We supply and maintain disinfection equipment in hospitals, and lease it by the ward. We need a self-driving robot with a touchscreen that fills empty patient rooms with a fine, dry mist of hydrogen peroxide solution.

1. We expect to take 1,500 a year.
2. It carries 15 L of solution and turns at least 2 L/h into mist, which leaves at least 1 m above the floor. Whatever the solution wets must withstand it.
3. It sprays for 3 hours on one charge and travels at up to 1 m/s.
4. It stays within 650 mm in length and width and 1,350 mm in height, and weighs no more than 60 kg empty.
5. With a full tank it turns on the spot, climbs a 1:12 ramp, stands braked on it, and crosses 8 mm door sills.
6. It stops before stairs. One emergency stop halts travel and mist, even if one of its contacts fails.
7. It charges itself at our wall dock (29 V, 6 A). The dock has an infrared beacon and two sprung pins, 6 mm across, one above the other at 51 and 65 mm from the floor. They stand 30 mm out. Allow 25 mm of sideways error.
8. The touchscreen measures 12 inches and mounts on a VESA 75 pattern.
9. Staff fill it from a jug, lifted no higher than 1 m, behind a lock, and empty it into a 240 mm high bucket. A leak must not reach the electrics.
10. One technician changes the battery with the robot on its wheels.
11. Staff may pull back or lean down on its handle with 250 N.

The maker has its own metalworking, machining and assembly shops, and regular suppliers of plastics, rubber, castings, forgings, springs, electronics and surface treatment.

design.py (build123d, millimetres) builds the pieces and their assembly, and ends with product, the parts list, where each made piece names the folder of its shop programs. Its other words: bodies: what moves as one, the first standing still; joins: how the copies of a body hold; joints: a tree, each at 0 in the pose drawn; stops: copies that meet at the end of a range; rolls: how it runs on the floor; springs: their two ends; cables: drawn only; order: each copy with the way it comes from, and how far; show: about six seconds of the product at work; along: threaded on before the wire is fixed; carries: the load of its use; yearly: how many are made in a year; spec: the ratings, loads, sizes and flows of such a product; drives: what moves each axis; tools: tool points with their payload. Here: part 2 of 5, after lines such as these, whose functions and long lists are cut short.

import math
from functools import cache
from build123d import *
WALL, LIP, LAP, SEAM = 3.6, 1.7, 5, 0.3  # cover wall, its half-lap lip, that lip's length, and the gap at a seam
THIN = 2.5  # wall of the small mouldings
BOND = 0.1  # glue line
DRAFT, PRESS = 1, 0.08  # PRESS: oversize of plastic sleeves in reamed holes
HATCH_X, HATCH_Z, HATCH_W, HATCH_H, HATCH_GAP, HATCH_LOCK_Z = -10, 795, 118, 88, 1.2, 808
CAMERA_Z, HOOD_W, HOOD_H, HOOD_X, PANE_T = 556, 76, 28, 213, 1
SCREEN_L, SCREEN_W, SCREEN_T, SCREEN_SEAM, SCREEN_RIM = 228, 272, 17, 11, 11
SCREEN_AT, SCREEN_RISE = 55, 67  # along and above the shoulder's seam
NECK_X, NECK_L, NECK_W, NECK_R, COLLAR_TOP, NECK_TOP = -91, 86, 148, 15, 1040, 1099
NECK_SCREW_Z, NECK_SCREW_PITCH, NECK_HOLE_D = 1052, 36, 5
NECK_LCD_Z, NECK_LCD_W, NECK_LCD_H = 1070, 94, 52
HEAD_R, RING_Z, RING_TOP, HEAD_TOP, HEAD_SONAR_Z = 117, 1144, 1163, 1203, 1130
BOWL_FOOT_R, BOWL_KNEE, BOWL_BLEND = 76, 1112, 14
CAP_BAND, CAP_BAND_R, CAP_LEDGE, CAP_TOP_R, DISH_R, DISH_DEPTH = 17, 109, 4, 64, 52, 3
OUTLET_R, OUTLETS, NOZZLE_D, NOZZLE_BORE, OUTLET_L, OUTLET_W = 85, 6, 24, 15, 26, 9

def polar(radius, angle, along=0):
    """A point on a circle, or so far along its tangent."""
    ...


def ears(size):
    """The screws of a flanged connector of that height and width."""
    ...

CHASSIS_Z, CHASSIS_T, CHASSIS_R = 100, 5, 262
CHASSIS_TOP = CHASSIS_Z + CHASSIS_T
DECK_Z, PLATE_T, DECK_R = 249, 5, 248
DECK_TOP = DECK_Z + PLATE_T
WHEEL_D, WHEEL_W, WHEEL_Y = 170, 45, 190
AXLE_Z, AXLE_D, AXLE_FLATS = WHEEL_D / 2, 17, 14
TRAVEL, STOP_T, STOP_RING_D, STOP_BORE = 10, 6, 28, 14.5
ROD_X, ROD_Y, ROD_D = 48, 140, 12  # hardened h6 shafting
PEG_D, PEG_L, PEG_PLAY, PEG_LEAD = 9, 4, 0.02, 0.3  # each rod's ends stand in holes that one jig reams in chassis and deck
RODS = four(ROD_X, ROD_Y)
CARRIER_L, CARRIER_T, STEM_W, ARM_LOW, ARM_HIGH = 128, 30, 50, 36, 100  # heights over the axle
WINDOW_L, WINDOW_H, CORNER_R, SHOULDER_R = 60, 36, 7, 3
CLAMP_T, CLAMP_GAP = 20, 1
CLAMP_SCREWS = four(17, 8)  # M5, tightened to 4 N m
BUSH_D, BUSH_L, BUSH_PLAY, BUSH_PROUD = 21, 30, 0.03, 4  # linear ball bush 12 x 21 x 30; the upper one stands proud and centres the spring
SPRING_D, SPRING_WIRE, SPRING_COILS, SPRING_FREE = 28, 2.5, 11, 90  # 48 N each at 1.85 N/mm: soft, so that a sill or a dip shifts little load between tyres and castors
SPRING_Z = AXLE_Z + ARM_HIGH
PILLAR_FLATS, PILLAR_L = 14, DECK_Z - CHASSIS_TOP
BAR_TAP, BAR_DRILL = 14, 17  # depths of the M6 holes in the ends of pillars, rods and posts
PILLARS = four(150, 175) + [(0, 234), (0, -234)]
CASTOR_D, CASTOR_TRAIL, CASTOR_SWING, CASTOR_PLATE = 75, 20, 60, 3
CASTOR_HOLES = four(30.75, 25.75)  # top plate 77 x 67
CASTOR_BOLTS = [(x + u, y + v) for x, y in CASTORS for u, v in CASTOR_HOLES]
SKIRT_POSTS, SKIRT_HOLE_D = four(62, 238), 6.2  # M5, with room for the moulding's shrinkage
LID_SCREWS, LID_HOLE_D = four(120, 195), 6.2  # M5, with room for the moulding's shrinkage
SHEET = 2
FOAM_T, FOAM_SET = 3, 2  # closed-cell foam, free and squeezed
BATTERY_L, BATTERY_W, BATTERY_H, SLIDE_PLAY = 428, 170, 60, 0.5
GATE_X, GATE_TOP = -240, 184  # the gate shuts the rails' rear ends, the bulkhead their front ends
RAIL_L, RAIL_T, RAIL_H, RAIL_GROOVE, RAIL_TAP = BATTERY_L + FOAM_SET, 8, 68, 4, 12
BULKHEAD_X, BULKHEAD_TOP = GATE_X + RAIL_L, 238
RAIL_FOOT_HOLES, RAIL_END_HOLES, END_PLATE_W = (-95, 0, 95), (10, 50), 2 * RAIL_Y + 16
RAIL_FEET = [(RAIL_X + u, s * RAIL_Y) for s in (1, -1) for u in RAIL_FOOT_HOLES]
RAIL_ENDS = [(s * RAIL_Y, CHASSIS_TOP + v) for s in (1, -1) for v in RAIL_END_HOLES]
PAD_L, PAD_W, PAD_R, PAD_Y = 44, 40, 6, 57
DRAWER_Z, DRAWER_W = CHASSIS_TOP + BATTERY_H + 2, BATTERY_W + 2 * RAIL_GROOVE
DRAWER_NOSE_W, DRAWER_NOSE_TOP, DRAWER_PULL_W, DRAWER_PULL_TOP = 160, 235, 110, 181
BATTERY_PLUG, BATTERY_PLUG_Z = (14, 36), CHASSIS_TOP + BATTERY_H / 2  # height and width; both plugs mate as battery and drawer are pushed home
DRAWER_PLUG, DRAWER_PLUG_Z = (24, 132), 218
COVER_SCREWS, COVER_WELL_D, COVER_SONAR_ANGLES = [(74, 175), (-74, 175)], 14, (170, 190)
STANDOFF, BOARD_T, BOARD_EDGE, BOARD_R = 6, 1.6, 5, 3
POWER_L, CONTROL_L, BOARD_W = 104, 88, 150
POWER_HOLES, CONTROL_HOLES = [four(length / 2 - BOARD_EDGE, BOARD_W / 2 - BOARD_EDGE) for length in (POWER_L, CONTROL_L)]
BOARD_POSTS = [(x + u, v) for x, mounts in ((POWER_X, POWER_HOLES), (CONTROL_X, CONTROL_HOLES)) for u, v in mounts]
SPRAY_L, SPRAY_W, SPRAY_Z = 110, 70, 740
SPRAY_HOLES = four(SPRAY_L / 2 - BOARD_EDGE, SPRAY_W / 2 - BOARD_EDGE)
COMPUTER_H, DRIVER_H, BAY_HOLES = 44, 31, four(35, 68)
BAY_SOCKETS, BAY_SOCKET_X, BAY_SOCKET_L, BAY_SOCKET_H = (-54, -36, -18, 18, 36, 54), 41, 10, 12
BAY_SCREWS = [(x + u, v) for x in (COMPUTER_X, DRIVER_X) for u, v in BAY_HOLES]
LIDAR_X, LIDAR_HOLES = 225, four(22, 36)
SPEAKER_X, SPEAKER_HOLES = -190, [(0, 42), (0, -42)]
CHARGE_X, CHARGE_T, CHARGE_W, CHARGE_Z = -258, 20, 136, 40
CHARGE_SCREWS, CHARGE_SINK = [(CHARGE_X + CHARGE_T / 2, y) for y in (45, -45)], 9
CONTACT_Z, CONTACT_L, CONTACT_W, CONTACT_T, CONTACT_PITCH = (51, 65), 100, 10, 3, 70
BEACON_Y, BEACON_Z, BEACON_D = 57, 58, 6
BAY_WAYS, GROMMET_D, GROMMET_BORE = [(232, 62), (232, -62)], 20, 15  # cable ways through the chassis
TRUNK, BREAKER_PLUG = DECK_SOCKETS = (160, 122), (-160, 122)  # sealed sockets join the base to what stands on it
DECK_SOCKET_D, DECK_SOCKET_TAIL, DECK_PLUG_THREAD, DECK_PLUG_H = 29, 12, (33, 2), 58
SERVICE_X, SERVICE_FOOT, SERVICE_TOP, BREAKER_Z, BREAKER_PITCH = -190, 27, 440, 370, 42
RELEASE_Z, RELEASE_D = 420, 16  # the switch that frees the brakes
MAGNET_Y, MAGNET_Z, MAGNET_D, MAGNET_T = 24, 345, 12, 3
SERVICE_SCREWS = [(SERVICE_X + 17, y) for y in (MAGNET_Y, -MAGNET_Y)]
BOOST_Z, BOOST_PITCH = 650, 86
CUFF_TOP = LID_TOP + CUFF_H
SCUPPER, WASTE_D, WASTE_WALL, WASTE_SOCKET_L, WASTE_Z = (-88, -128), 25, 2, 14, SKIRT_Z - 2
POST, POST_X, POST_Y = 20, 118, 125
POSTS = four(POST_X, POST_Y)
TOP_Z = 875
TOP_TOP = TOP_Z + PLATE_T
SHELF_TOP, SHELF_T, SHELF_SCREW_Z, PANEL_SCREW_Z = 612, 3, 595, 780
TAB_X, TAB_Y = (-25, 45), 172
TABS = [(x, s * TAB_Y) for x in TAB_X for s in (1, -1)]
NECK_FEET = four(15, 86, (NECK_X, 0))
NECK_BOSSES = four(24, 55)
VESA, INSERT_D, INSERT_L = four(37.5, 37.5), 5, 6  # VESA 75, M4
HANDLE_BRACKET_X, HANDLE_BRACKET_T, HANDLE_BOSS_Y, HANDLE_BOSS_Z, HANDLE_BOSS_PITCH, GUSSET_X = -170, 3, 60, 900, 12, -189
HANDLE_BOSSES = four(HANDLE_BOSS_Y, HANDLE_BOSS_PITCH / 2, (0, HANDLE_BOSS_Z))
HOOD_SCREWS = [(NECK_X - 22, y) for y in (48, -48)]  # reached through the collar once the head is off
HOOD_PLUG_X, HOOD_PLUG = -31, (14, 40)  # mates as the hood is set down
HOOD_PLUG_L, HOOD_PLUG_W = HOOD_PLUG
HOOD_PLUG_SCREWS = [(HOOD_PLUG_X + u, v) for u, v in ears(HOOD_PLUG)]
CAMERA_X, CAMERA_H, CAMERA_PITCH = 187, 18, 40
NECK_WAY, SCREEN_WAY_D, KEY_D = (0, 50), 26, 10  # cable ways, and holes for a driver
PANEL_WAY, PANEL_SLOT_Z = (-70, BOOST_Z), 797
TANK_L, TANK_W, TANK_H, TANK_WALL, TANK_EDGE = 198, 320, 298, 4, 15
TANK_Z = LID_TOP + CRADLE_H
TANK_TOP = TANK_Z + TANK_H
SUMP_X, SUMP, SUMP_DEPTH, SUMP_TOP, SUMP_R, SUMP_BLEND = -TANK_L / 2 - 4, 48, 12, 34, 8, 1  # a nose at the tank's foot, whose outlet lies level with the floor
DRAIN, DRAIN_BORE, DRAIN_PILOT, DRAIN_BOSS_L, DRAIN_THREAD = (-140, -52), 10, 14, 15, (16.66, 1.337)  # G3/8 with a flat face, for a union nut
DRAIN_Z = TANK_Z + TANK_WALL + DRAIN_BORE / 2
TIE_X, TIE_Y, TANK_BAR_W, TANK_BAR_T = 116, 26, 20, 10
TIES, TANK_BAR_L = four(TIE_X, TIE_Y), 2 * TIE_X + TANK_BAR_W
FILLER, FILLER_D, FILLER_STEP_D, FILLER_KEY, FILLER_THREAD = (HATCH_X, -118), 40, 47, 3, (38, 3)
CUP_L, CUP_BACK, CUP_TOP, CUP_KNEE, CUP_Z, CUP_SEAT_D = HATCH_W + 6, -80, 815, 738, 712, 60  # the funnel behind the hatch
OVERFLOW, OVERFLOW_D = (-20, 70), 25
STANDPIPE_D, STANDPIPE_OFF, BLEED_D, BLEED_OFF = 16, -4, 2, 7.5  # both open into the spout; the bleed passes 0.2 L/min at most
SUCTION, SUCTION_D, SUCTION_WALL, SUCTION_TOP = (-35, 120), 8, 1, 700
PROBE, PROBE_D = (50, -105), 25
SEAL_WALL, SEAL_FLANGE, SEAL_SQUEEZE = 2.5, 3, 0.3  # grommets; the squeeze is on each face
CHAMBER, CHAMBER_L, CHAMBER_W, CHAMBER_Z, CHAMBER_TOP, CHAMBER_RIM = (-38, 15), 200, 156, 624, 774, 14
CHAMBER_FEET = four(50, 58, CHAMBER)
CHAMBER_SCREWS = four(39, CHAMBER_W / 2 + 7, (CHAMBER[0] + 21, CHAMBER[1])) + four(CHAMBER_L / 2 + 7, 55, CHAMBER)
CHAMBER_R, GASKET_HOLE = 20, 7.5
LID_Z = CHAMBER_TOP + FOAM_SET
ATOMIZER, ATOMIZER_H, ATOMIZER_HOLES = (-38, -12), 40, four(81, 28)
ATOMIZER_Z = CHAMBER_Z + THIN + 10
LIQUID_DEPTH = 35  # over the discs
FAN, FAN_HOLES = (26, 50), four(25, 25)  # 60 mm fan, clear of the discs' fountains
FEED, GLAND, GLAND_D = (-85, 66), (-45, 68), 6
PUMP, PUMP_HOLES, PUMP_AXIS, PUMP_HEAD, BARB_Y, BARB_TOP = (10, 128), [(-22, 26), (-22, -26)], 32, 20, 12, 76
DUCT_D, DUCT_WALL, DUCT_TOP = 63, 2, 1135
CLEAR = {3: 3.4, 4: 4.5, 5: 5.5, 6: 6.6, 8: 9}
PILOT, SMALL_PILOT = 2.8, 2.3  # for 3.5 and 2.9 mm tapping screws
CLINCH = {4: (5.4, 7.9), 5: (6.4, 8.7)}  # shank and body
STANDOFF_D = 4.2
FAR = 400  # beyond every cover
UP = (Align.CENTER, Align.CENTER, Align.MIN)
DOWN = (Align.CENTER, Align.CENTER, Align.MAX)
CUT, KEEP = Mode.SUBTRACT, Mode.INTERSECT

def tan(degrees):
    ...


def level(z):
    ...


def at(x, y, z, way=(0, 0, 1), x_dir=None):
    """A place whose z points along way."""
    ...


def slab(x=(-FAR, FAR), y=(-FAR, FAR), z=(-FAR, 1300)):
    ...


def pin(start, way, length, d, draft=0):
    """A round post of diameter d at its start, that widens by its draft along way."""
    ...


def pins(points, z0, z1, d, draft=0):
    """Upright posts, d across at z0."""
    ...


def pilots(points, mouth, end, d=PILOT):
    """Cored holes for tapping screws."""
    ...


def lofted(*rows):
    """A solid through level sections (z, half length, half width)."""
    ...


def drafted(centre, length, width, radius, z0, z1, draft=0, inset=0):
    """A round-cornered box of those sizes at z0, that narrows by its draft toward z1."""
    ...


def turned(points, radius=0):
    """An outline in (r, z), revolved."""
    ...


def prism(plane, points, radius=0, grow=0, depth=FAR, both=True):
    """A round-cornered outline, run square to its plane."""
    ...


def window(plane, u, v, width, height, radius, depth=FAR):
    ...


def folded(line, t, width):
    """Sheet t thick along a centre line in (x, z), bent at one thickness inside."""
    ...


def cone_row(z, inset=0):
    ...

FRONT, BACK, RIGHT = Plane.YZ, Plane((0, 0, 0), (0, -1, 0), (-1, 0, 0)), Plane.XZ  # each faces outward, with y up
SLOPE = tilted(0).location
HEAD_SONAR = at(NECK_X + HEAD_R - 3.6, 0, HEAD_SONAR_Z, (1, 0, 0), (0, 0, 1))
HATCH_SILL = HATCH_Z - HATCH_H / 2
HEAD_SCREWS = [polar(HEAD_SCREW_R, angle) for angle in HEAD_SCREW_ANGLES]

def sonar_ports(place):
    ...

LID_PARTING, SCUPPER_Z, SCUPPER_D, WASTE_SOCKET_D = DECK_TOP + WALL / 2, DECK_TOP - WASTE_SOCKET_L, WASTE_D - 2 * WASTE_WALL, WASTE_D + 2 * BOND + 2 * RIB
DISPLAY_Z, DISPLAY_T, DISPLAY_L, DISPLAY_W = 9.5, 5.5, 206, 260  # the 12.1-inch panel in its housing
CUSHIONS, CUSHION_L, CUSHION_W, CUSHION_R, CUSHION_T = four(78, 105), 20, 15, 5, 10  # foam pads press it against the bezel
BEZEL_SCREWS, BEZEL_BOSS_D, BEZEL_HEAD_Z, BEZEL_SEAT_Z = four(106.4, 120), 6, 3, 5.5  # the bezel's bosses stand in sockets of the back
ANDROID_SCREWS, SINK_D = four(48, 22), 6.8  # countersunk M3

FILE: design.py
def make_screen_bezel():
    with BuildPart() as bezel:
        add(drafted((0, 0), SCREEN_L, SCREEN_W, 6, SCREEN_SEAM, SCREEN_T, 2))
        fillet(bezel.edges().group_by(Axis.Z)[-1], 1)
        add(drafted((0, 0), SCREEN_L, SCREEN_W, 6, SCREEN_SEAM - BOND, DISPLAY_Z + DISPLAY_T, 2, 2), mode=CUT)
        add(drafted((0, 0), SCREEN_L, SCREEN_W, SCREEN_RIM + 1, 0, SCREEN_T + 1, 0, SCREEN_RIM), mode=CUT)
        add(pins(BEZEL_SCREWS, BEZEL_SEAT_Z, SCREEN_T - 1, BEZEL_BOSS_D - 0.2, DRAFT))
        add(pilots(BEZEL_SCREWS, BEZEL_SEAT_Z, DISPLAY_Z + DISPLAY_T, SMALL_PILOT), mode=CUT)
    return bezel.part


def make_display_pad():
    with BuildPart() as pad:
        with BuildSketch():
            RectangleRounded(CUSHION_L, CUSHION_W, CUSHION_R)
        extrude(amount=CUSHION_T)
    return pad.part


NECK_DRAFT = 0.6
NECK_SCREWS = [(u, s) for s in (1, -1) for u in (NECK_SCREW_PITCH / 2, -NECK_SCREW_PITCH / 2)]


def neck_half(size, z):
    return size / 2 - (z - COLLAR_TOP) * tan(NECK_DRAFT)


def neck_body(inset=0):
    return drafted((0, 0), NECK_L, NECK_W, NECK_R, COLLAR_TOP - inset, NECK_TOP - inset, NECK_DRAFT, inset)


def neck_window(grow=0):
    return window(FRONT.offset(30), 0, NECK_LCD_Z, NECK_LCD_W - 7 + 2 * grow, NECK_LCD_H - 7 + 2 * grow, 2)


def make_neck(drilled=True):
    with BuildPart() as neck:
        add(neck_body())
        add(neck_body(3) - pins(NECK_BOSSES, NECK_TOP - 13, NECK_TOP, 7, DRAFT), mode=CUT)
        add(pilots(NECK_BOSSES, NECK_TOP - 13, NECK_TOP) + pins([(0, 0)], NECK_TOP - 5, NECK_TOP, DUCT_D + 3) + pins([NECK_WAY], NECK_TOP - 5, NECK_TOP, 12), mode=CUT)
        add(neck_window(), mode=CUT)
        if drilled:
            add([pin((u, 0, NECK_SCREW_Z), (0, s, 0), NECK_W, NECK_HOLE_D) for u, s in NECK_SCREWS], mode=CUT)
    return neck.part


def bowl_body(inset=0):
    """A shallow cone that rounds into an upright band."""
    r = HEAD_R - 1 - inset
    with BuildPart() as body:
        with BuildSketch(Plane.XZ) as half:
            Polygon((0, NECK_TOP + inset), (BOWL_FOOT_R - inset / 6, NECK_TOP + inset), (r - 3, BOWL_KNEE + 0.75 * inset), (r, RING_Z + inset), (0, RING_Z + inset), align=None)
            fillet(half.vertices().sort_by(Axis.X)[-2], BOWL_BLEND - inset)
        revolve(axis=Axis.Z)
    return body.part


def head_wells(inset=0):
    return pins(HEAD_SCREWS, RING_Z - 1.5 * inset, NECK_TOP - 5, 12 - 2 * inset, DRAFT)


def make_head_bowl(drilled=True):
    with BuildPart() as bowl:
        add(bowl_body())
        add(bowl_body(3) - head_wells(), mode=CUT)
        add(head_wells(2) + pins(HEAD_SCREWS + NECK_BOSSES, NECK_TOP, RING_TOP, 3.9), mode=CUT)
        add(pins([(0, 0)], NECK_TOP, RING_Z, DUCT_D + 3) + pins([NECK_WAY], NECK_TOP, RING_Z, 12), mode=CUT)
        if drilled:
            add(sonar_ports(Pos(-NECK_X, 0, 0) * HEAD_SONAR), mode=CUT)
    return bowl.part


ORING_R, ORING_CORD, GROOVE_DEPTH = 113.5, 2, 1.6  # O-ring 225 x 2
PAD_TOP = RING_TOP - 3
SCREW_SEAL_D, SCREW_SEAL_CORD, SEAT_D, SEAT_DEPTH = 3.5, 1.5, 7.2, 1.2  # an O-ring round each screw
SPIGOT_R, SPIGOT_Z, THROAT_Z = DUCT_D / 2 - DUCT_WALL - SEAL_WALL, DUCT_TOP - 15, DUCT_TOP + 4


def make_head_ring():
    """The silver ring; its inside is a funnel that leads the condensate back down the duct."""
    with BuildPart() as ring:
        add(turned([(HEAD_R, RING_Z), (HEAD_R - 0.3, RING_TOP), (ORING_R + 1.5, RING_TOP), (ORING_R + 1.4, RING_TOP - GROOVE_DEPTH), (ORING_R - 1.4, RING_TOP - GROOVE_DEPTH),
                    (ORING_R - 1.5, RING_TOP), (ORING_R - 3.2, RING_TOP), (ORING_R - 3.6, RING_TOP - 2), (SPIGOT_R - 2, THROAT_Z + THIN), (SPIGOT_R - 2.3, SPIGOT_Z), (SPIGOT_R - 0.2, SPIGOT_Z),
                    (SPIGOT_R, THROAT_Z), (ORING_R - 3, RING_TOP - 4.4), (HEAD_R - 2.6, RING_TOP - 4.4), (HEAD_R - 2.3, RING_Z)]))
        add(pins(HEAD_SCREWS, RING_Z, RING_TOP - 6.5, 10, DRAFT) + pins(HEAD_SCREWS, PAD_TOP, RING_TOP - 7, 10, DRAFT))
        add(pins(HEAD_SCREWS, RING_TOP, RING_Z - 1, 3.8, 0.5) + pins(HEAD_SCREWS, PAD_TOP - SEAT_DEPTH, RING_TOP, SEAT_D), mode=CUT)
    return ring.part


def cap_body(inset=0):
    """A steep band, a ledge, the slope with the outlets, and a dished middle."""
    band, ledge = (CAP_BAND_R - 0.8 * inset, RING_TOP + CAP_BAND - 0.8 * inset), (CAP_BAND_R - CAP_LEDGE - 0.4 * inset, RING_TOP + CAP_BAND + 1 - inset)
    crown = [(CAP_TOP_R - inset / 4, HEAD_TOP - inset), (DISH_R + inset / 10, HEAD_TOP - inset), (DISH_R - 5 * DISH_DEPTH + inset / 10, HEAD_TOP - DISH_DEPTH - inset)]
    with BuildPart() as body:
        with BuildSketch(Plane.XZ) as half:
            Polygon((0, RING_TOP), (HEAD_R - 1 - 1.1 * inset, RING_TOP), band, *([] if inset else [ledge]), *crown, (0, HEAD_TOP - DISH_DEPTH - inset), align=None)
            fillet(half.vertices().filter_by(lambda v: 1 < v.X < OUTLET_R), 15)
            fillet(half.vertices().filter_by(lambda v: v.X > OUTLET_R and v.Y > RING_TOP + 1), 3)
        revolve(axis=Axis.Z)
    return body.part


def outlet_ring():
    return [polar(OUTLET_R, k * 360 / OUTLETS) for k in range(OUTLETS)]


def make_head_cap():
    with BuildPart() as cap:
        with Locations(*[(x, y, HEAD_TOP - 22) for x, y in outlet_ring()]):
            Cone(NOZZLE_D / 2 + 1, NOZZLE_D / 2 - 1, 18, align=UP)
        fillet(cap.edges().group_by(Axis.Z)[-1], 2.5)
        add(cap_body())
        add(cap_body(3), mode=CUT)
        add([boss & (cap_body(1.5) + slab(z=(0, RING_TOP + 1))) for boss in pins(HEAD_SCREWS, PAD_TOP, HEAD_TOP, 8.6, 0.5)])
        add(pilots(HEAD_SCREWS, PAD_TOP, PAD_TOP + 24) + pins(outlet_ring(), HEAD_TOP - 21, HEAD_TOP, NOZZLE_BORE, DRAFT), mode=CUT)
        with BuildSketch(level(HEAD_TOP)):
            with PolarLocations(OUTLET_R, OUTLETS, 180 / OUTLETS):
                SlotOverall(OUTLET_L, OUTLET_W, rotation=90)
        extrude(amount=-20, taper=-DRAFT, mode=CUT)
    return cap.part


# ---------------------------------------------------------------- Running gear and frame

def holes(points, d, mode=CUT):
    """Round holes in the sketch at hand."""
    with Locations(*points):
        Circle(d / 2, mode=mode)


def drill(plane, points, d, depth=2 * FAR):
    """Holes square to a plane, in the part at hand."""
    add([pin(plane.from_local_coords((u, v, -depth / 2)), plane.z_dir, depth, d) for u, v in points], mode=CUT)


LIDAR_SCREWS = [(LIDAR_X + u, v) for u, v in LIDAR_HOLES]
SPEAKER_SCREWS = [(SPEAKER_X + u, v) for u, v in SPEAKER_HOLES]
CHASSIS_TAPS = {4: LIDAR_SCREWS + SPEAKER_SCREWS, 5: SKIRT_POSTS, 6: CASTOR_BOLTS}
DECK_TAPS = {5: LID_SCREWS + SERVICE_SCREWS, 6: TIES}
TOP_TAPS = {3: HOOD_PLUG_SCREWS, 4: NECK_FEET, 5: HOOD_SCREWS}


def make_chassis_plate():
    with BuildPart() as plate:
        with BuildSketch():
            Circle(CHASSIS_R)
            for side in (1, -1):
                with Locations((0, side * (WHEEL_Y - 1))):
                    RectangleRounded(WHEEL_D + 8, WHEEL_W + 15, 6, mode=CUT)
                with Locations((0, side * ROD_Y)):  # for the carrier's stem and the motor's lead
                    RectangleRounded(STEM_W + 4, 60, 6, mode=CUT)
            holes(RAIL_FEET, CLEAR[4])
            holes(PILLARS, CLEAR[6])
            holes(BAY_WAYS, GROMMET_D)
            holes([SCUPPER], WASTE_D + 2)
            for d, points in CHASSIS_TAPS.items():
                holes(points, d)
        extrude(amount=CHASSIS_T)
        with Locations(*[(x, y, CHASSIS_T) for x, y in CHARGE_SCREWS]):
            CounterSinkHole(CLEAR[4] / 2, CHARGE_SINK / 2, counter_sink_angle=90)
        with Locations(*[(x, y, CHASSIS_T) for x, y in RODS]):
            CounterSinkHole(PEG_D / 2, PEG_D / 2 + PEG_LEAD, counter_sink_angle=90)
    return plate.part


def make_deck():
    with BuildPart() as plate:
        with BuildSketch():
            Circle(DECK_R)
            holes(PILLARS + POSTS, CLEAR[6])
            holes(DECK_SOCKETS, DECK_SOCKET_D + 0.5)
            holes([SCUPPER], WASTE_SOCKET_D + 2)
            for d, points in DECK_TAPS.items():
                holes(points, d)
        extrude(amount=PLATE_T)
        with Locations(*[at(x, y, 0, (0, 0, -1)) for x, y in RODS]):
            CounterSinkHole(PEG_D / 2, PEG_D / 2 + PEG_LEAD, counter_sink_angle=90)
    return plate.part


def tap_ends(low, high):
    """An M6 hole in each end of the bar at hand."""
    for z, way in ((low, 1), (high, -1)):
        add([pin((0, 0, z), (0, 0, way), BAR_TAP, 6), pin((0, 0, z), (0, 0, way), BAR_DRILL, 5)], mode=CUT)


def make_pillar():
    with BuildPart() as pillar:
        with BuildSketch():
            RegularPolygon(PILLAR_FLATS / 2, 6, major_radius=False)
        extrude(amount=PILLAR_L)
        tap_ends(0, PILLAR_L)
    return pillar.part


def make_guide_rod():
    """The screws at its two ends are tightened against each other."""
    with BuildPart() as rod:
        with Locations((0, 0, -PEG_L)):
            Cylinder((PEG_D - PEG_PLAY) / 2, PILLAR_L + 2 * PEG_L, align=UP)
        chamfer(rod.edges().filter_by(GeomType.CIRCLE), PEG_LEAD)
        Cylinder(ROD_D / 2, PILLAR_L, align=UP)
        chamfer(rod.edges().filter_by(GeomType.CIRCLE).group_by(SortBy.RADIUS)[-1], PEG_LEAD)
        tap_ends(-PEG_L, PILLAR_L + PEG_L)
    return rod.part


def make_spring():
    # A coil spring, drawn as the room that it takes when fitted
    with BuildPart() as spring:
        with BuildSketch():
            Circle(SPRING_D / 2)
            Circle(SPRING_D / 2 - SPRING_WIRE, mode=CUT)
        extrude(amount=DECK_Z - SPRING_Z)
    return spring.part


def make_stop_ring():
    with BuildPart() as ring:
        with BuildSketch():
            Circle(STOP_RING_D / 2)
            Circle(STOP_BORE / 2, mode=CUT)
        extrude(amount=STOP_T)
    return ring.part


CARRIER_OUTLINE = [(s * x, z) for s, run in ((1, 1), (-1, -1)) for x, z in [(STEM_W / 2, 0), (STEM_W / 2, ARM_LOW), (CARRIER_L / 2, ARM_LOW), (CARRIER_L / 2, ARM_HIGH)][::run]]
GROOVE_W, CLAMP_TAP = AXLE_D + 0.2, 14


def make_carrier():
    """Slides on the two rods; the motor's axle lies in its foot, held by its flats."""
    with BuildPart() as carrier:
        with BuildSketch(Plane.XZ) as outline:
            Polygon(*CARRIER_OUTLINE, align=None)
            fillet(outline.vertices().filter_by(lambda v: abs(v.Y - ARM_LOW) < 1 and abs(v.X) < STEM_W), SHOULDER_R)
            with Locations((0, (ARM_LOW + ARM_HIGH) / 2)):
                RectangleRounded(WINDOW_L, WINDOW_H, CORNER_R, mode=CUT)
            Rectangle(GROOVE_W, AXLE_FLATS, mode=CUT)
        extrude(amount=CARRIER_T / 2, both=True)
        drill(Plane.XY, [(ROD_X, 0), (-ROD_X, 0)], BUSH_D)
        for z, way in ((ARM_LOW, 1), (ARM_HIGH, -1)):  # lead-ins for the bushes
            add([pin((x, 0, z + way * 0.5), (0, 0, -way), 1, BUSH_D, 45) for x in (ROD_X, -ROD_X)], mode=CUT)
        add(pins(CLAMP_SCREWS, 0, CLAMP_TAP, 5) + pins(CLAMP_SCREWS, 0, CLAMP_TAP + 3, 4.2), mode=CUT)
    return carrier.part


def make_axle_clamp():
    """Its ends meet the rubber rings under the chassis at the top of the wheel's travel."""
    with BuildPart() as clamp:
        with Locations((0, 0, -CLAMP_GAP)):
            Box(CARRIER_L, CARRIER_T, CLAMP_T, align=DOWN)
        Box(GROOVE_W, CARRIER_T, AXLE_FLATS, mode=CUT)
        drill(Plane.XY, CLAMP_SCREWS, CLEAR[5])
    return clamp.part


RAIL_SECTION = [(s * RAIL_T / 2, z) for s, z in ((1, 0), (1, RAIL_H), (-1, RAIL_H))] + [(depth - RAIL_T / 2, DRAWER_Z - CHASSIS_TOP + z) for depth, z in (
    (0, SHEET + SLIDE_PLAY), (RAIL_GROOVE, SHEET + SLIDE_PLAY), (RAIL_GROOVE, 0), (0, 0))] + [(-RAIL_T / 2, 0)]
RAIL_TAPS = [((u, 0, 0), (0, 0, 1)) for u in RAIL_FOOT_HOLES] + [((s * RAIL_L / 2, 0, z), (-s, 0, 0)) for s in (1, -1) for z in RAIL_END_HOLES]


def make_rail():
    """Guides the battery; the drawer runs in its groove and keeps the battery down."""
    with BuildPart() as rail:
        with BuildSketch(FRONT):
            Polygon(*RAIL_SECTION, align=None)
        extrude(amount=RAIL_L / 2, dir=(1, 0, 0), both=True)
        add([pin(start, way, depth, d) for start, way in RAIL_TAPS for depth, d in ((RAIL_TAP, 4), (RAIL_TAP + 3, 3.3))], mode=CUT)
    return rail.part


BATTERY_PLUG_SCREWS, DRAWER_PLUG_SCREWS = [[(y, z) for _, y in ears(size)] for size, z in ((BATTERY_PLUG, BATTERY_PLUG_Z), (DRAWER_PLUG, DRAWER_PLUG_Z))]
DRAWER_NOSE = BULKHEAD_X - SLIDE_PLAY
DRAWER_LINE = [(GATE_X + SHEET / 2, DRAWER_PULL_TOP), (GATE_X + SHEET / 2, DRAWER_Z + SHEET / 2), (DRAWER_NOSE - SHEET / 2, DRAWER_Z + SHEET / 2), (DRAWER_NOSE - SHEET / 2, DRAWER_NOSE_TOP)]


def make_bulkhead():
    """Carries the connectors that battery and drawer dock in."""
    with BuildPart() as plate:
        with BuildSketch():
            with Locations((0, BULKHEAD_TOP)):
                RectangleRounded(END_PLATE_W, BULKHEAD_TOP - CHASSIS_TOP - 1, 5, align=(Align.CENTER, Align.MAX))
            for (height, width), z in ((BATTERY_PLUG, BATTERY_PLUG_Z), (DRAWER_PLUG, DRAWER_PLUG_Z)):
                with Locations((0, z)):
                    RectangleRounded(width + 1, height + 1, 2, mode=CUT)
            holes(RAIL_ENDS, CLEAR[4])
            holes(BATTERY_PLUG_SCREWS + DRAWER_PLUG_SCREWS, 3)
        extrude(amount=PLATE_T)
    return plate.part


def make_gate():
    """Holds battery and drawer in their connectors."""
    with BuildPart() as plate:
        with BuildSketch():
            with Locations((0, GATE_TOP)):
                RectangleRounded(END_PLATE_W, GATE_TOP - CHASSIS_TOP - 1, 5, align=(Align.CENTER, Align.MAX))
            holes(RAIL_ENDS, CLEAR[4])
            holes(COVER_SCREWS, CLINCH[4][0])
        extrude(amount=SHEET)
    return plate.part

def make_drawer():
    """Carries computer, motor driver, power board and control board. Its nose holds their common plug, and its rear lip is the pull."""
    tail, nose = GATE_X + 4 * SHEET, DRAWER_NOSE - 4 * SHEET
    half = [(-FAR, DRAWER_PULL_W / 2), (tail, DRAWER_PULL_W / 2), (tail, DRAWER_W / 2), (nose - 12, DRAWER_W / 2), (nose, DRAWER_NOSE_W / 2), (FAR, DRAWER_NOSE_W / 2)]
    with BuildPart() as drawer:
        add(folded(DRAWER_LINE, SHEET, FAR))
        add(prism(Plane.XY, [(x, -y) for x, y in half] + half[::-1]), mode=KEEP)
        drill(Plane.XY, BOARD_POSTS + BAY_SCREWS, STANDOFF_D)
        drill(FRONT.offset(DRAWER_NOSE), DRAWER_PLUG_SCREWS, STANDOFF_D, 20)
        add(window(FRONT, 0, DRAWER_PLUG_Z, DRAWER_PLUG[1] + 1, DRAWER_PLUG[0] + 1, 2), mode=CUT)
    return drawer.part


def make_battery_pad():
    with BuildPart() as pad:
        with BuildSketch():
            RectangleRounded(PAD_L, PAD_W, PAD_R)
        extrude(amount=FOAM_T)
    return pad.part


CONTACT_SCREWS = [(s * CONTACT_PITCH / 2, z) for z in CONTACT_Z for s in (1, -1)]
BEACONS = [(s * BEACON_Y, BEACON_Z) for s in (1, -1)]


def make_charge_block():
    with BuildPart() as block:
        add(slab((CHARGE_X, CHARGE_X + CHARGE_T), (-CHARGE_W / 2, CHARGE_W / 2), (CHARGE_Z, CHASSIS_Z)))
        drill(FRONT, CONTACT_SCREWS, CLEAR[3])
        drill(FRONT, BEACONS, BEACON_D)
        add(pins(CHARGE_SCREWS, CHASSIS_Z, CHASSIS_Z - CLAMP_TAP, 4) + pins(CHARGE_SCREWS, CHASSIS_Z, CHASSIS_Z - CLAMP_TAP - 3, 3.3), mode=CUT)
    return block.part


def make_charge_strip():
    with BuildPart() as strip:
        Box(CONTACT_L, CONTACT_W, CONTACT_T, align=DOWN)
        with GridLocations(CONTACT_PITCH, 0, 2, 1):
            CounterSinkHole(CLEAR[3] / 2, SINK_D / 2, counter_sink_angle=90)
    return strip.part


def angle_line(x, top, foot_z, foot, t=SHEET):
    """An upright whose back is at x, with a foot toward +X."""
    return [(x + t / 2, top), (x + t / 2, foot_z + t / 2), (x + foot, foot_z + t / 2)]


SERVICE_LINE = angle_line(SERVICE_X, SERVICE_TOP, CUFF_TOP, SERVICE_FOOT)
BREAKER_SCREWS = [(0, BREAKER_Z + s * BREAKER_PITCH / 2) for s in (1, -1)]


def make_service_panel():
    """Carries the main breaker and the brakes' release switch; the door's magnets cling to it."""
    with BuildPart() as panel:
        add(folded(SERVICE_LINE, SHEET, 2 * MAGNET_Y + 24))
        drill(Plane.XY, SERVICE_SCREWS, CLEAR[5])
        drill(FRONT, BREAKER_SCREWS, CLEAR[3])
        drill(FRONT, [(0, RELEASE_Z)], RELEASE_D + 0.3)
        add(window(BACK, 0, BREAKER_Z, 17, 29, 1), mode=CUT)
    return panel.part


POST_L = TOP_Z - DECK_TOP
POST_HOLES = [(0, z - DECK_TOP) for z in (SHELF_SCREW_Z, PANEL_SCREW_Z)]


def make_post():
    with BuildPart() as post:
        with BuildSketch():
            RectangleRounded(POST, POST, 1)
        extrude(amount=POST_L)
        tap_ends(0, POST_L)
        drill(FRONT, POST_HOLES[:1], CLEAR[6])  # wide, so that the shelf's height can set the seams
        drill(FRONT, POST_HOLES[1:], 5)
    return post.part


SHELF_X = POST_X - POST / 2
SHELF_LINE = [(s * (SHELF_X - SHELF_T / 2), z) for s, z in ((-1, SHELF_SCREW_Z - 11), (-1, SHELF_TOP - SHELF_T / 2), (1, SHELF_TOP - SHELF_T / 2), (1, SHELF_SCREW_Z - 11))]
PUMP_SCREWS = [(PUMP[0] + u, PUMP[1] + v) for u, v in PUMP_HOLES]


def make_shelf():
    with BuildPart() as shelf:
        add(folded(SHELF_LINE, SHELF_T, 2 * (POST_Y + 15)))
        with BuildSketch(level(SHELF_TOP - SHELF_T)):  # ears for the lower shells
            with Locations((sum(TAB_X) / 2, 0)):
                RectangleRounded(TAB_X[1] - TAB_X[0] + 30, 2 * (TAB_Y + 9), 8)
        extrude(amount=SHELF_T)
        drill(FRONT, [(s * POST_Y, SHELF_SCREW_Z) for s in (1, -1)], CLINCH[5][0])
        drill(Plane.XY, TABS, CLINCH[5][0], 4 * FAR)
        drill(Plane.XY, PUMP_SCREWS, CLINCH[4][0], 4 * FAR)
        for points, d in ((CHAMBER_FEET, 3.9), ([FILLER], FILLER_D + 3), ([OVERFLOW], OVERFLOW_D + 6), ([SUCTION], SUCTION_D + 1), ([PROBE], GROMMET_D)):
            drill(Plane.XY, points, d, 4 * FAR)
        add(drafted(FILLER, FILLER_STEP_D + 2, FILLER_KEY + 1, 1, SHELF_TOP - 2 * SHELF_T, SHELF_TOP + 1), mode=CUT)  # keys the funnel
    return shelf.part


PANEL_X, CAMERA_LOW = POST_X + POST / 2, CAMERA_Z - CAMERA_H / 2
ELECTRICS_LINE = angle_line(PANEL_X, PANEL_SLOT_Z + 18, CAMERA_LOW - SHEET, CAMERA_X + 11 - PANEL_X)
SPRAY_POSTS = [(u, SPRAY_Z + v) for u, v in SPRAY_HOLES]
BOOST_SCREWS = [(s * BOOST_PITCH / 2, BOOST_Z) for s in (1, -1)]
CAMERA_SCREWS = [(CAMERA_X, s * CAMERA_PITCH / 2) for s in (1, -1)]


def make_electrics_panel():
    """Stands on the front posts, with the spray board, the boost converter and the depth camera."""
    half = [(34, CAMERA_LOW - 20), (34, CAMERA_LOW + 18), (POST_Y + 11, SHELF_SCREW_Z - 12), (POST_Y + 11, ELECTRICS_LINE[0][1])]
    with BuildPart() as panel:
        add(folded(ELECTRICS_LINE, SHEET, FAR))
        add(prism(FRONT, half + [(-y, z) for y, z in half[::-1]], 5), mode=KEEP)
        for z, d in ((SHELF_SCREW_Z, CLEAR[6]), (PANEL_SCREW_Z, CLEAR[5])):
            drill(FRONT, [(POST_Y, z), (-POST_Y, z)], d)
        drill(FRONT, SPRAY_POSTS + BOOST_SCREWS, STANDOFF_D)
        drill(FRONT, [PANEL_WAY], GROMMET_D)
        add(window(FRONT, 0, PANEL_SLOT_Z, 100, 16, 6), mode=CUT)
        drill(level(CAMERA_LOW), CAMERA_SCREWS, CLEAR[3], 20)
    return panel.part


def make_top_plate():
    """Waisted, so that the hatch's hinge passes it as the hood is lifted."""
    edge, waist = POST_Y + 10, POST_Y - 8
    half = [(POST_X + 19, edge), (POST_X - 14, edge), (POST_X - 32, waist), (32 - POST_X, waist), (14 - POST_X, edge), (-POST_X - 12, edge), (HANDLE_BRACKET_X + 1, 70)]
    with BuildPart() as plate:
        with BuildSketch() as outline:
            Polygon(*half, *[(x, -y) for x, y in half[::-1]], align=None)
            fillet(outline.vertices(), 10)
            with Locations((HOOD_PLUG_X, 0)):
                RectangleRounded(HOOD_PLUG_L + 1, HOOD_PLUG_W + 1, 2, mode=CUT)
            holes([(NECK_X, 0)], DUCT_D + 2)
            holes([(NECK_X, NECK_WAY[1])], GROMMET_D)
            holes(POSTS, CLEAR[6])
            holes(CHAMBER_SCREWS, KEY_D)  # over the screws of the chamber's lid
            for d, points in TOP_TAPS.items():
                holes(points, d)
        extrude(amount=PLATE_T)
    return plate.part


HANDLE_TOE = HOOD_SCREWS[0][0] + 8
HANDLE_LINE = angle_line(HANDLE_BRACKET_X, HANDLE_BOSS_Z + HANDLE_BOSS_PITCH + 3, TOP_TOP, HANDLE_TOE - HANDLE_BRACKET_X, HANDLE_BRACKET_T)


def make_handle_bracket():
    """Leads the handle's load into the top plate; its two screws hold the hood."""
    heel, toe = HANDLE_BOSS_Y + 10, HOOD_SCREWS[0][1] + 10
    half = [(HANDLE_BRACKET_X - 10, heel), (HANDLE_BRACKET_X + 15, heel), (HANDLE_BRACKET_X + 35, toe), (0, toe)]
    with BuildPart() as bracket:
        add(folded(HANDLE_LINE, HANDLE_BRACKET_T, FAR))
        add(prism(level(TOP_TOP), [(x, -y) for x, y in half] + half[::-1], 5), mode=KEEP)
        drill(level(TOP_TOP), [(NECK_X, 0)], DUCT_D + 6)
        drill(level(TOP_TOP), HOOD_SCREWS, CLEAR[6])  # wide, so that the band's lip places the hood
        drill(FRONT, HANDLE_BOSSES, 6)
    return bracket.part


MAST_Y = neck_half(NECK_W - 6, NECK_SCREW_Z + 11)
MAST_LINE = angle_line(MAST_Y - SHEET, NECK_SCREW_Z + 8, TOP_TOP, 27)


def make_neck_bracket():
    with BuildPart() as bracket:
        add(folded(MAST_LINE, SHEET, NECK_SCREW_PITCH + 18))
        drill(level(TOP_TOP), [(y, x - NECK_X) for x, y in NECK_FEET if y > 0], CLEAR[4])
        drill(FRONT, [(s * NECK_SCREW_PITCH / 2, NECK_SCREW_Z) for s in (1, -1)], CLINCH[4][0])
    return bracket.part


def screen_line():
    back, front = [(SLOPE * Pos(SCREEN_AT + u, 0, SCREEN_RISE - THIN - SHEET / 2)).position for u in (-78, 52)]
    foot = TOP_TOP + SHEET / 2
    return [(HOOD_PLUG_X - 16, foot), (back.X, foot), (back.X, back.Z), (front.X, front.Z), (front.X, foot), (front.X + 17, foot)]


SCREEN_LINE = screen_line()


def make_screen_bracket():
    """The hood's front leg: it stands on the top plate under the screen, and carries the hood's plug."""
    with BuildPart() as bracket:
        add(folded(SCREEN_LINE, SHEET, 96))
        drill(level(TOP_TOP), HOOD_PLUG_SCREWS, STANDOFF_D, 20)
        add(drafted((HOOD_PLUG_X, 0), HOOD_PLUG_L + 1, HOOD_PLUG_W + 1, 2, TOP_Z, TOP_TOP + 2 * SHEET), mode=CUT)
        face = Plane(SLOPE * Pos(SCREEN_AT, 0, SCREEN_RISE))
        drill(face, VESA, CLEAR[4], 20)
        drill(face, [(0, 0)], SCREEN_WAY_D, 20)
    return bracket.part


# ---------------------------------------------------------------- Liquid and mist

def sump(inset=0):
    with BuildPart() as nose:
        add(slab((SUMP_X + inset, SUMP_X + SUMP - inset), (DRAIN[1] - SUMP / 2 + inset, DRAIN[1] + SUMP / 2 - inset), (inset - SUMP_DEPTH, SUMP_TOP - inset)))
        fillet(nose.edges(), SUMP_R - inset)
    return nose.part


def tank_body(inset=0):
    """A deep flute in front and behind stiffens the walls and breaks the slosh."""
    with BuildPart() as body:
        with BuildSketch(level(inset)) as plan:
            RectangleRounded(TANK_L, TANK_W, 30)
            with Locations((TANK_L / 2 + 5, 0), (-TANK_L / 2 - 5, 0)):
                Circle(28, mode=CUT)
            fillet(plan.vertices().filter_by(lambda v: abs(v.Y) < 40), 20)
            if inset:
                offset(amount=-inset)
        extrude(amount=TANK_H - 2 * inset)
        ends = body.edges().group_by(Axis.Z)
        fillet(ends[0] + ends[-1], TANK_EDGE - inset)
        add(sump(inset))
        fillet(body.edges(Select.NEW), SUMP_BLEND + inset)
    return body.part


TANK_PORTS = [(port, d + 2 * SEAL_WALL) for port, d in ((FILLER, FILLER_D), (OVERFLOW, OVERFLOW_D), (SUCTION, SUCTION_D), (PROBE, PROBE_D))]


def make_tank():
    with BuildPart() as tank:
        add(tank_body())
        add(tank_body(TANK_WALL), mode=CUT)
        for port, d in TANK_PORTS:
            drill(level(TANK_H), [port], d, 12)
        drill(FRONT.offset(SUMP_X), [(DRAIN[1], DRAIN_Z - TANK_Z)], DRAIN_PILOT, 12)
    return tank.part


def make_tank_bar():
    with BuildPart() as bar:
        Box(TANK_BAR_L, TANK_BAR_W, TANK_BAR_T, align=UP)
        drill(Plane.XY, [(TIE_X, 0), (-TIE_X, 0)], CLEAR[6])
    return bar.part


def tube(d, wall, length):
    with BuildPart() as pipe:
        with BuildSketch():
            Circle(d / 2)
            Circle(d / 2 - wall, mode=CUT)
        extrude(amount=length)
    return pipe.part


SPOUT_Z, SUCTION_Z, DUCT_Z = TANK_TOP - 10, TANK_Z + TANK_WALL + 5, LID_Z + THIN
SPOUT_DRAFT, CUP_LIP, CUP_SEAT = 0.55, HATCH_SILL - HATCH_GAP - 1, CUP_Z + THIN
CUP_BORE = FILLER_STEP_D - 2 * THIN + 2 * (CUP_Z - SHELF_TOP) * tan(SPOUT_DRAFT)  # at its seat


def cup_body(inset=0):
    """A funnel as wide as the hatch, whose front follows the shell. Its spout has a step that stands on the shelf."""
    _, a, b = cone_row(CUP_LIP, WALL + 1 + inset)
    width = CUP_BACK + cone_row(CUP_LIP)[2] + 5
    centre, lean = (HATCH_X, CUP_BACK - width / 2), (CUP_TOP - CUP_KNEE) * tan(DRAFT)
    with BuildPart() as body:
        for z, narrow in ((CUP_KNEE + inset / 2, lean), (CUP_TOP + 1, 0)):
            with BuildSketch(Plane((*centre, z))):
                RectangleRounded(CUP_L - 2 * (inset + narrow), width - 2 * (inset + narrow), 15 - inset)
        with BuildSketch(Plane((*FILLER, CUP_Z + inset))):
            RectangleRounded(CUP_SEAT_D - inset, CUP_SEAT_D - inset, 24 - inset / 2)
        knee, top, seat = body.pending_faces
        loft([seat, knee, top], ruled=True)
        add(lofted((CUP_LIP - 100, a - 1.5, b - 1.5), (CUP_LIP + 100, a + 1.5, b + 1.5)), mode=KEEP)
        add(pins([FILLER], SHELF_TOP + inset, CUP_Z + 1.01 * inset, FILLER_STEP_D - 2 * inset, SPOUT_DRAFT) + pins([FILLER], SPOUT_Z, SHELF_TOP + 1 + inset, FILLER_D - 0.2 - 2 * inset, SPOUT_DRAFT))
    return body.part


def over_cup(drop=0):
    """All above the funnel's rim, which rises from the sill to a splash wall."""
    rim = [(-FAR, CUP_LIP), (CUP_BACK - 85, CUP_LIP), (CUP_BACK - 20, CUP_TOP), (0, CUP_TOP), (0, 1000), (-FAR, 1000)]
    return prism(FRONT, [(y, z - drop) for y, z in rim])


def make_filler_cup():
    with BuildPart() as cup:
        add([cup_body(), drafted(FILLER, FILLER_STEP_D - 1, FILLER_KEY, 0.5, SHELF_TOP + 1, SHELF_TOP - 2 * SHELF_T, DRAFT)])
        add([cup_body(THIN), over_cup()], mode=CUT)
    return cup.part


def make_waste_pipe():
    """Leads a spill or a leak past the electrics and out underneath."""
    return tube(WASTE_D, WASTE_WALL, DECK_TOP - WASTE_Z)


def make_suction_pipe():
    return tube(SUCTION_D, SUCTION_WALL, SUCTION_TOP - SUCTION_Z)


def make_mist_duct():
    return tube(DUCT_D, DUCT_WALL, DUCT_TOP - DUCT_Z)


def chamber_body(inset=0):
    with BuildPart() as body:
        add(drafted(CHAMBER, CHAMBER_L, CHAMBER_W, CHAMBER_R, CHAMBER_TOP + inset, CHAMBER_Z + inset, DRAFT, inset))
        fillet(body.edges().group_by(Axis.Z)[0], 5 - inset)
    return body.part


def chamber_rim():
    """The outline that chamber, gasket and lid share."""
    with Locations(CHAMBER):
        RectangleRounded(CHAMBER_L + 2 * CHAMBER_RIM, CHAMBER_W + 2 * CHAMBER_RIM, CHAMBER_R + CHAMBER_RIM)


ATOMIZER_SCREWS = [(ATOMIZER[0] + u, ATOMIZER[1] + v) for u, v in ATOMIZER_HOLES]
WEIR_Z = ATOMIZER_Z + ATOMIZER_H + LIQUID_DEPTH
STANDPIPE, BLEED = [(OVERFLOW[0] + u, OVERFLOW[1]) for u in (STANDPIPE_OFF, BLEED_OFF)]
FAN_SCREWS = [(FAN[0] + u, FAN[1] + v) for u, v in FAN_HOLES]


def make_mist_chamber():
    """The standpipe sets the depth over the discs and returns the rest to the tank; the bleed in the floor empties the chamber once the pump stops."""
    floor = CHAMBER_Z + THIN
    with BuildPart() as chamber:
        with BuildSketch(level(CHAMBER_TOP)):
            chamber_rim()
        extrude(amount=-3)
        add(chamber_body())
        add(chamber_body(THIN), mode=CUT)
        add(pins(CHAMBER_SCREWS, CHAMBER_TOP - 12, CHAMBER_TOP - 1, 7, DRAFT) + pins(CHAMBER_FEET, SHELF_TOP, CHAMBER_Z + 1, 7, DRAFT) + pins(ATOMIZER_SCREWS, ATOMIZER_Z, floor - 1, 7, DRAFT))
        add(pins(CHAMBER_SCREWS, LID_Z, CHAMBER_TOP - 1, 7, DRAFT))  # collars that set the gasket's squeeze
        add(pins([STANDPIPE], WEIR_Z, floor - 1, STANDPIPE_D, SPOUT_DRAFT) + pins([OVERFLOW], SPOUT_Z, CHAMBER_Z + 1, OVERFLOW_D - 0.3, SPOUT_DRAFT))
        add(pins([STANDPIPE], CHAMBER_Z, WEIR_Z, STANDPIPE_D - 2 * THIN, SPOUT_DRAFT) + pins([OVERFLOW], CHAMBER_Z, SPOUT_Z, OVERFLOW_D - 2 * THIN, SPOUT_DRAFT) + pins([BLEED], CHAMBER_Z, floor, BLEED_D), mode=CUT)
        add(pilots(CHAMBER_SCREWS, LID_Z, CHAMBER_TOP - 13) + pilots(CHAMBER_FEET, SHELF_TOP, CHAMBER_Z) + pilots(ATOMIZER_SCREWS, ATOMIZER_Z, floor), mode=CUT)
    return chamber.part


def make_chamber_gasket():
    with BuildPart() as gasket:
        with BuildSketch():
            chamber_rim()
            with Locations(CHAMBER):
                RectangleRounded(CHAMBER_L - 2 * THIN, CHAMBER_W - 2 * THIN, CHAMBER_R - THIN, mode=CUT)
            holes(CHAMBER_SCREWS, GASKET_HOLE)
        extrude(amount=FOAM_T)
    return gasket.part


BAFFLE_L, SOCKET_L, BARB_L, LID_RIM = 40, 15, 18, 10
SOCKET_D = DUCT_D + 2 * SEAL_WALL


def make_chamber_lid():
    """The air comes down a skirt that keeps splashes off the fan; the mist leaves by the socket."""
    top = LID_Z + THIN
    with BuildPart() as lid:
        with BuildSketch(level(LID_Z)):
            chamber_rim()
        extrude(amount=THIN)
        rim = (CHAMBER, CHAMBER_L + 2 * CHAMBER_RIM, CHAMBER_W + 2 * CHAMBER_RIM, CHAMBER_R + CHAMBER_RIM, top, top + LID_RIM)
        add(drafted(*rim, DRAFT) - drafted(*rim, -DRAFT, THIN))  # keeps the lid flat on its gasket between the screws
        add(pins([(NECK_X, 0)], top + SOCKET_L, top - 1, SOCKET_D + 4.5, DRAFT) + pins([FEED], top + BARB_L, top - 1, SUCTION_D - 0.2, DRAFT))
        add(pins([FAN], LID_Z - BAFFLE_L, top - 1, 58.5, DRAFT) + pins(FAN_SCREWS, LID_Z - 10, top - 1, 7, DRAFT))
        add(pins([(NECK_X, 0)], top, top + SOCKET_L, SOCKET_D - 0.15, 0.5) + pins([FAN], LID_Z - BAFFLE_L, top, 55, DRAFT), mode=CUT)
        add(pins([FEED], LID_Z, top + BARB_L, SUCTION_D - 3, 0.5) + pins([(NECK_X, 0)], LID_Z, top, DUCT_D - 2 * DUCT_WALL), mode=CUT)
        add(pilots(FAN_SCREWS, top, LID_Z - 8), mode=CUT)
        for points, d in ((CHAMBER_SCREWS, 3.9), ([GLAND], GLAND_D + 2 * SEAL_WALL)):
            drill(level(LID_Z), points, d, 30)
    return lid.part


# ---------------------------------------------------------------- Circuit boards

def bare_board(length, width, mounts):
    with BuildPart() as board:
        with BuildSketch():
            RectangleRounded(length, width, BOARD_R)
            holes(mounts, 3.2)
        extrude(amount=BOARD_T)
    return board.part


def make_power_board():
    return bare_board(POWER_L, BOARD_W, POWER_HOLES)


def make_control_board():
    return bare_board(CONTROL_L, BOARD_W, CONTROL_HOLES)


def make_spray_board():
    return bare_board(SPRAY_L, SPRAY_W, SPRAY_HOLES)


# ---------------------------------------------------------------- Bought parts

HEADS = {"ISO4762": {3: (5.5, 3), 4: (7, 4), 5: (8.5, 5), 6: (10, 6)}, "ISO7380": {4: (7.6, 2.2), 5: (9.5, 2.75), 6: (10.5, 3.3)},
         "ISO7045": {3: (5.6, 2.4)}, "TAPPING": {2.9: (5.5, 2.4), 3.5: (6.6, 2.9), 5.5: (10.4, 4.5)}}  # head diameter and height
ROD_SCREW_L = 12
NUTS = {3: (5.5, 4), 4: (7, 5), 6: (10, 7)}  # nylon-insert nuts: across flats, height


@cache
def screw(standard, d, length):
    with BuildPart() as part:
        Cylinder(d / 2, length, align=DOWN)
        if standard == "ISO10642":
            Cone(d / 2, 1.12 * d, 0.62 * d, align=DOWN)
        else:
            across, high = HEADS[standard][d]
            Cylinder(across / 2, high, align=UP)
            chamfer(part.edges().group_by(Axis.Z)[-1], high * (0.1 if standard == "ISO4762" else 0.55))
            with BuildSketch(level(high)):
                RegularPolygon(0.33 * d, 6)
            extrude(amount=-0.6 * high, mode=CUT)
    return part.part


@cache
def nut(d):
    with BuildPart() as part:
        with BuildSketch():
            RegularPolygon(NUTS[d][0] / 2, 6, major_radius=False)
            Circle(d / 2, mode=CUT)
        extrude(amount=NUTS[d][1])
    return part.part


@cache
def clinch_nut(d):
    shank, body = CLINCH[d]
    return turned([(d / 2, -0.9), (shank / 2, -0.9), (shank / 2, 0), (body / 2, 0), (body / 2, 2), (d / 2, 2)])


def make_insert():
    return turned([(2, 0), (2, -INSERT_L), (INSERT_D / 2, -INSERT_L), (INSERT_D / 2, 0)])


def make_standoff():
    return tube(STANDOFF_D, (STANDOFF_D - 3) / 2, SHEET + STANDOFF)


def make_bush():
    with BuildPart() as bush:
        Cylinder((BUSH_D - BUSH_PLAY) / 2, BUSH_L, align=UP)
        chamfer(bush.edges().filter_by(GeomType.CIRCLE), 0.4)
        add([Pos(0, 0, z) * tube(BUSH_D + 1, 1, 1.3) for z in (3.5, BUSH_L - 4.8)], mode=CUT)  # ring grooves
        add([stepped((17.4, 0, 0.6), (ROD_D + 0.04, 0, BUSH_L), (17.4, BUSH_L - 0.6, BUSH_L))], mode=CUT)  # the seals lie a little inside
    return bush.part


def make_rod_screw():
    with BuildPart() as part:
        add([screw("ISO7380", 6, ROD_SCREW_L), stepped((13.6, 0, 1))])
    return part.part


def stepped(*steps):
    """A round solid from (diameter, from z, to z) steps."""
    with BuildPart() as part:
        for d, z0, z1 in steps:
            with Locations((0, 0, z0)):
                Cylinder(d / 2, z1 - z0, align=UP)
    return part.part


def block(length, width, z0, z1, radius=2, centre=(0, 0)):
    return drafted(centre, length, width, radius, z0, z1)


# Hub motor, along its axle: z = 0 is the middle of the tyre, and +Z points out of the robot.
RIM_D, STATOR_D, STATOR_L, BEARING_D, BEARING_W, BEARING_Z = 134, 118, 20, 35, 10, 14  # bearings 6003
BRAKE_D, BRAKE_FACE, BRAKE_GAP = 74, 15, 0.3  # spring-applied, drawn released
AXLE_IN = ROD_Y - CARRIER_T / 2 - WHEEL_Y  # the carrier's inner face; the axle ends 3 further in


def make_hub_stator():
    """Hollow axle with two flats, wound 27-slot stator, the brake's magnet and armature, and the board of the Hall sensors and the encoder."""
    with BuildPart() as stator:
        with BuildSketch(level(-STATOR_L / 2)):
            Circle(STATOR_D / 2)
            Circle(38, mode=CUT)
            with PolarLocations(STATOR_D / 2 - 6, 27):
                Rectangle(16, 3, mode=CUT)
        extrude(amount=STATOR_L)
        add(stepped((AXLE_D, AXLE_IN - 3, BEARING_Z + BEARING_W), (22, -BEARING_Z, BEARING_Z), (78, -2, 2), (60, -9, -7.4)))
        add(tube(BRAKE_D, 12, BRAKE_FACE))
        add([slab(y=(s * AXLE_FLATS / 2, s * AXLE_D)[::s], z=(AXLE_IN - 5, AXLE_IN + CARRIER_T)) for s in (1, -1)], mode=CUT)
        add(pins([(0, 0)], AXLE_IN - 3, -BEARING_Z, 8), mode=CUT)
    return stator.part


def make_hub_rotor():
    """Magnet ring between two cast covers; the outer one carries the brake's lining."""
    out, seat, gap = BEARING_Z + BEARING_W, BEARING_D / 2, STATOR_D / 2 + 0.6
    side = [(RIM_D / 2, 20), (RIM_D / 2 - 5, WHEEL_W / 2), (26, WHEEL_W / 2), (23, out + 3)]
    inside = [(seat - 3, out + 1), (seat - 3, out), (seat, out), (seat, BEARING_Z), (seat + 4, BEARING_Z), (seat + 7, 19), (gap, 19)]
    lining = [(BRAKE_D / 2 - 10, 19), (BRAKE_D / 2 - 10, BRAKE_FACE + BRAKE_GAP), (BRAKE_D / 2, BRAKE_FACE + BRAKE_GAP), (BRAKE_D / 2, 19)]
    return turned([*side, (0, out + 3), (0, out + 1), *inside[:-1], *lining, inside[-1], *[(r, -z) for r, z in inside[::-1]], (AXLE_D / 2 + 0.5, -out - 1), (AXLE_D / 2 + 0.5, -out - 3), *[(r, -z) for r, z in side[::-1]]])


def make_hub_tyre():
    with BuildPart() as tyre:
        Cylinder(WHEEL_D / 2, WHEEL_W)
        fillet(tyre.edges().filter_by(GeomType.CIRCLE), 9)
        Cylinder(RIM_D / 2, WHEEL_W, mode=CUT)
        for z in (-7, 7):
            add(Pos(0, 0, z - 1.25) * tube(WHEEL_D + 2, 3, 2.5), mode=CUT)
    return tyre.part


def make_bearing_inner():
    return tube(22.8, (22.8 - AXLE_D) / 2, BEARING_W)


def make_bearing_outer():
    return tube(BEARING_D, (BEARING_D - 23) / 2, BEARING_W)


# Swivel castor: the plate's top is z = 0, and the wheel trails at -X.
CASTOR_AXLE, CASTOR_CROWN = (-CASTOR_TRAIL, 0, CASTOR_D / 2 - CHASSIS_Z), -11.5


def make_castor_plate():
    with BuildPart() as plate:
        add(block(77, 67, -CASTOR_PLATE, 0, 6))
        drill(Plane.XY, CASTOR_HOLES, CLEAR[6])
        add(stepped((42, -6.8, -CASTOR_PLATE), (10, CASTOR_CROWN - 2.7, -6), (14, CASTOR_CROWN - 5, CASTOR_CROWN - 2.7)))  # ball race and king pin
    return plate.part


def make_castor_fork():
    with BuildPart() as fork:
        with BuildSketch(Plane.YZ):
            with Locations((0, CASTOR_CROWN - CHASSIS_Z)):
                RectangleRounded(37, 2 * CHASSIS_Z, 6)
                RectangleRounded(32, 2 * CHASSIS_Z - 5, 3.5, mode=CUT)
        extrude(amount=CASTOR_D, both=True)
        add(prism(RIGHT, [(25, CASTOR_CROWN + 5), (-25, CASTOR_CROWN + 5), (-CASTOR_TRAIL - 14, CASTOR_AXLE[2] - 11), (-CASTOR_TRAIL + 8, CASTOR_AXLE[2] - 11), (25, CASTOR_CROWN - 9)], 4), mode=KEEP)
        add(stepped((48, CASTOR_CROWN, -6.85)))
        drill(Plane.XY, [(0, 0)], 10.2, 40)
        add(at(*CASTOR_AXLE, (0, 1, 0)) * stepped((8, -19, 19), (13, 18.5, 23.5), (13, -23.5, -18.5)))
    return fork.part


def make_castor_wheel():
    with BuildPart() as wheel:
        Cylinder(CASTOR_D / 2, 25)
        fillet(wheel.edges().filter_by(GeomType.CIRCLE), 4)
        add([stepped((52, 5, 13)), stepped((52, -13, -5))], mode=CUT)
        Cylinder(9, 31.8)
        Cylinder(4.1, 40, mode=CUT)
    return wheel.part


def make_battery():
    """A flat pack, with a keyed socket in its front and a grip in its back."""
    with BuildPart() as pack:
        Box(BATTERY_L, BATTERY_W, BATTERY_H, align=UP)
        fillet(pack.edges(), 4)
        add(window(FRONT.offset(BATTERY_L / 2 - 11), 0, BATTERY_H / 2, BATTERY_PLUG[1] + 0.4, BATTERY_PLUG[0] + 0.4, 2), mode=CUT)
        add([slab((-BATTERY_L / 2, 16 - BATTERY_L / 2), (-45, 45), (14, 34)), slab((4 - BATTERY_L / 2, 16 - BATTERY_L / 2), (-45, 45), (14, 46))], mode=CUT)
    return pack.part


def finned_box(height):
    """A case on a flanged base plate. Its keyed sockets face up along the front edge, and are drawn with their angled plugs."""
    with BuildPart() as box:
        add([block(96, 150, 0, 2, 4), block(96, 124, 2, height)])
        with Locations((-8, 0, height)):
            with GridLocations(8, 0, 9, 1):
                Box(4, 112, 6, mode=CUT)
        add([block(BAY_SOCKET_L, 14, height, height + BAY_SOCKET_H, 1, (BAY_SOCKET_X, y)) for y in BAY_SOCKETS])
        drill(Plane.XY, BAY_HOLES, CLEAR[3])
    return box.part


def make_computer():
    return finned_box(COMPUTER_H)


def make_motor_driver():
    return finned_box(DRIVER_H)


def make_deck_socket():
    """Its flange and gasket lie on z = 0; a key clocks the plug."""
    with BuildPart() as body:
        add(stepped((DECK_SOCKET_D, -PLATE_T - DECK_SOCKET_TAIL, 0), (38, 0, 3), (DECK_PLUG_THREAD[0], 3, 18)))
        add(stepped((26, 6, 18)) - slab(x=(11, 14), y=(-1.5, 1.5)), mode=CUT)
    return body.part


def make_deck_plug():
    with BuildPart() as body:
        with BuildSketch(level(6)):
            Circle(20)
            with PolarLocations(21, 12):
                Circle(2, mode=CUT)
        extrude(amount=20)
        add(stepped((32, 26, 46), (27, 46, DECK_PLUG_H)))
        add(stepped((DECK_PLUG_THREAD[0], 6, 18)), mode=CUT)
        add(stepped((21.5, 7, 18)))
    return body.part


PLUG_GRIP, PLUG_BACK = 14, 12  # how far an in-line plug stands out of its socket, and a flanged connector behind its flange


def inline_socket(size):
    """On an adhesive foot, whose face is z = 0; its mouth is x = 0 and faces +X."""
    length, width, height = size
    with BuildPart() as body:
        add(block(length, width, -height, 0, 1, (-length / 2, 0)))
        add(slab((-length / 2, 0), (1.9 - width / 2, width / 2 - 1.9), (1.9 - height, -2.9)), mode=CUT)
    return body.part

def inline_plug(size):
    length, width, height = size
    with BuildPart() as body:
        add([block(PLUG_GRIP, width, -height, -1, 1, (PLUG_GRIP / 2, 0)), slab((1 - length / 2, 1), (2 - width / 2, width / 2 - 2), (2 - height, -3))])
    return body.part
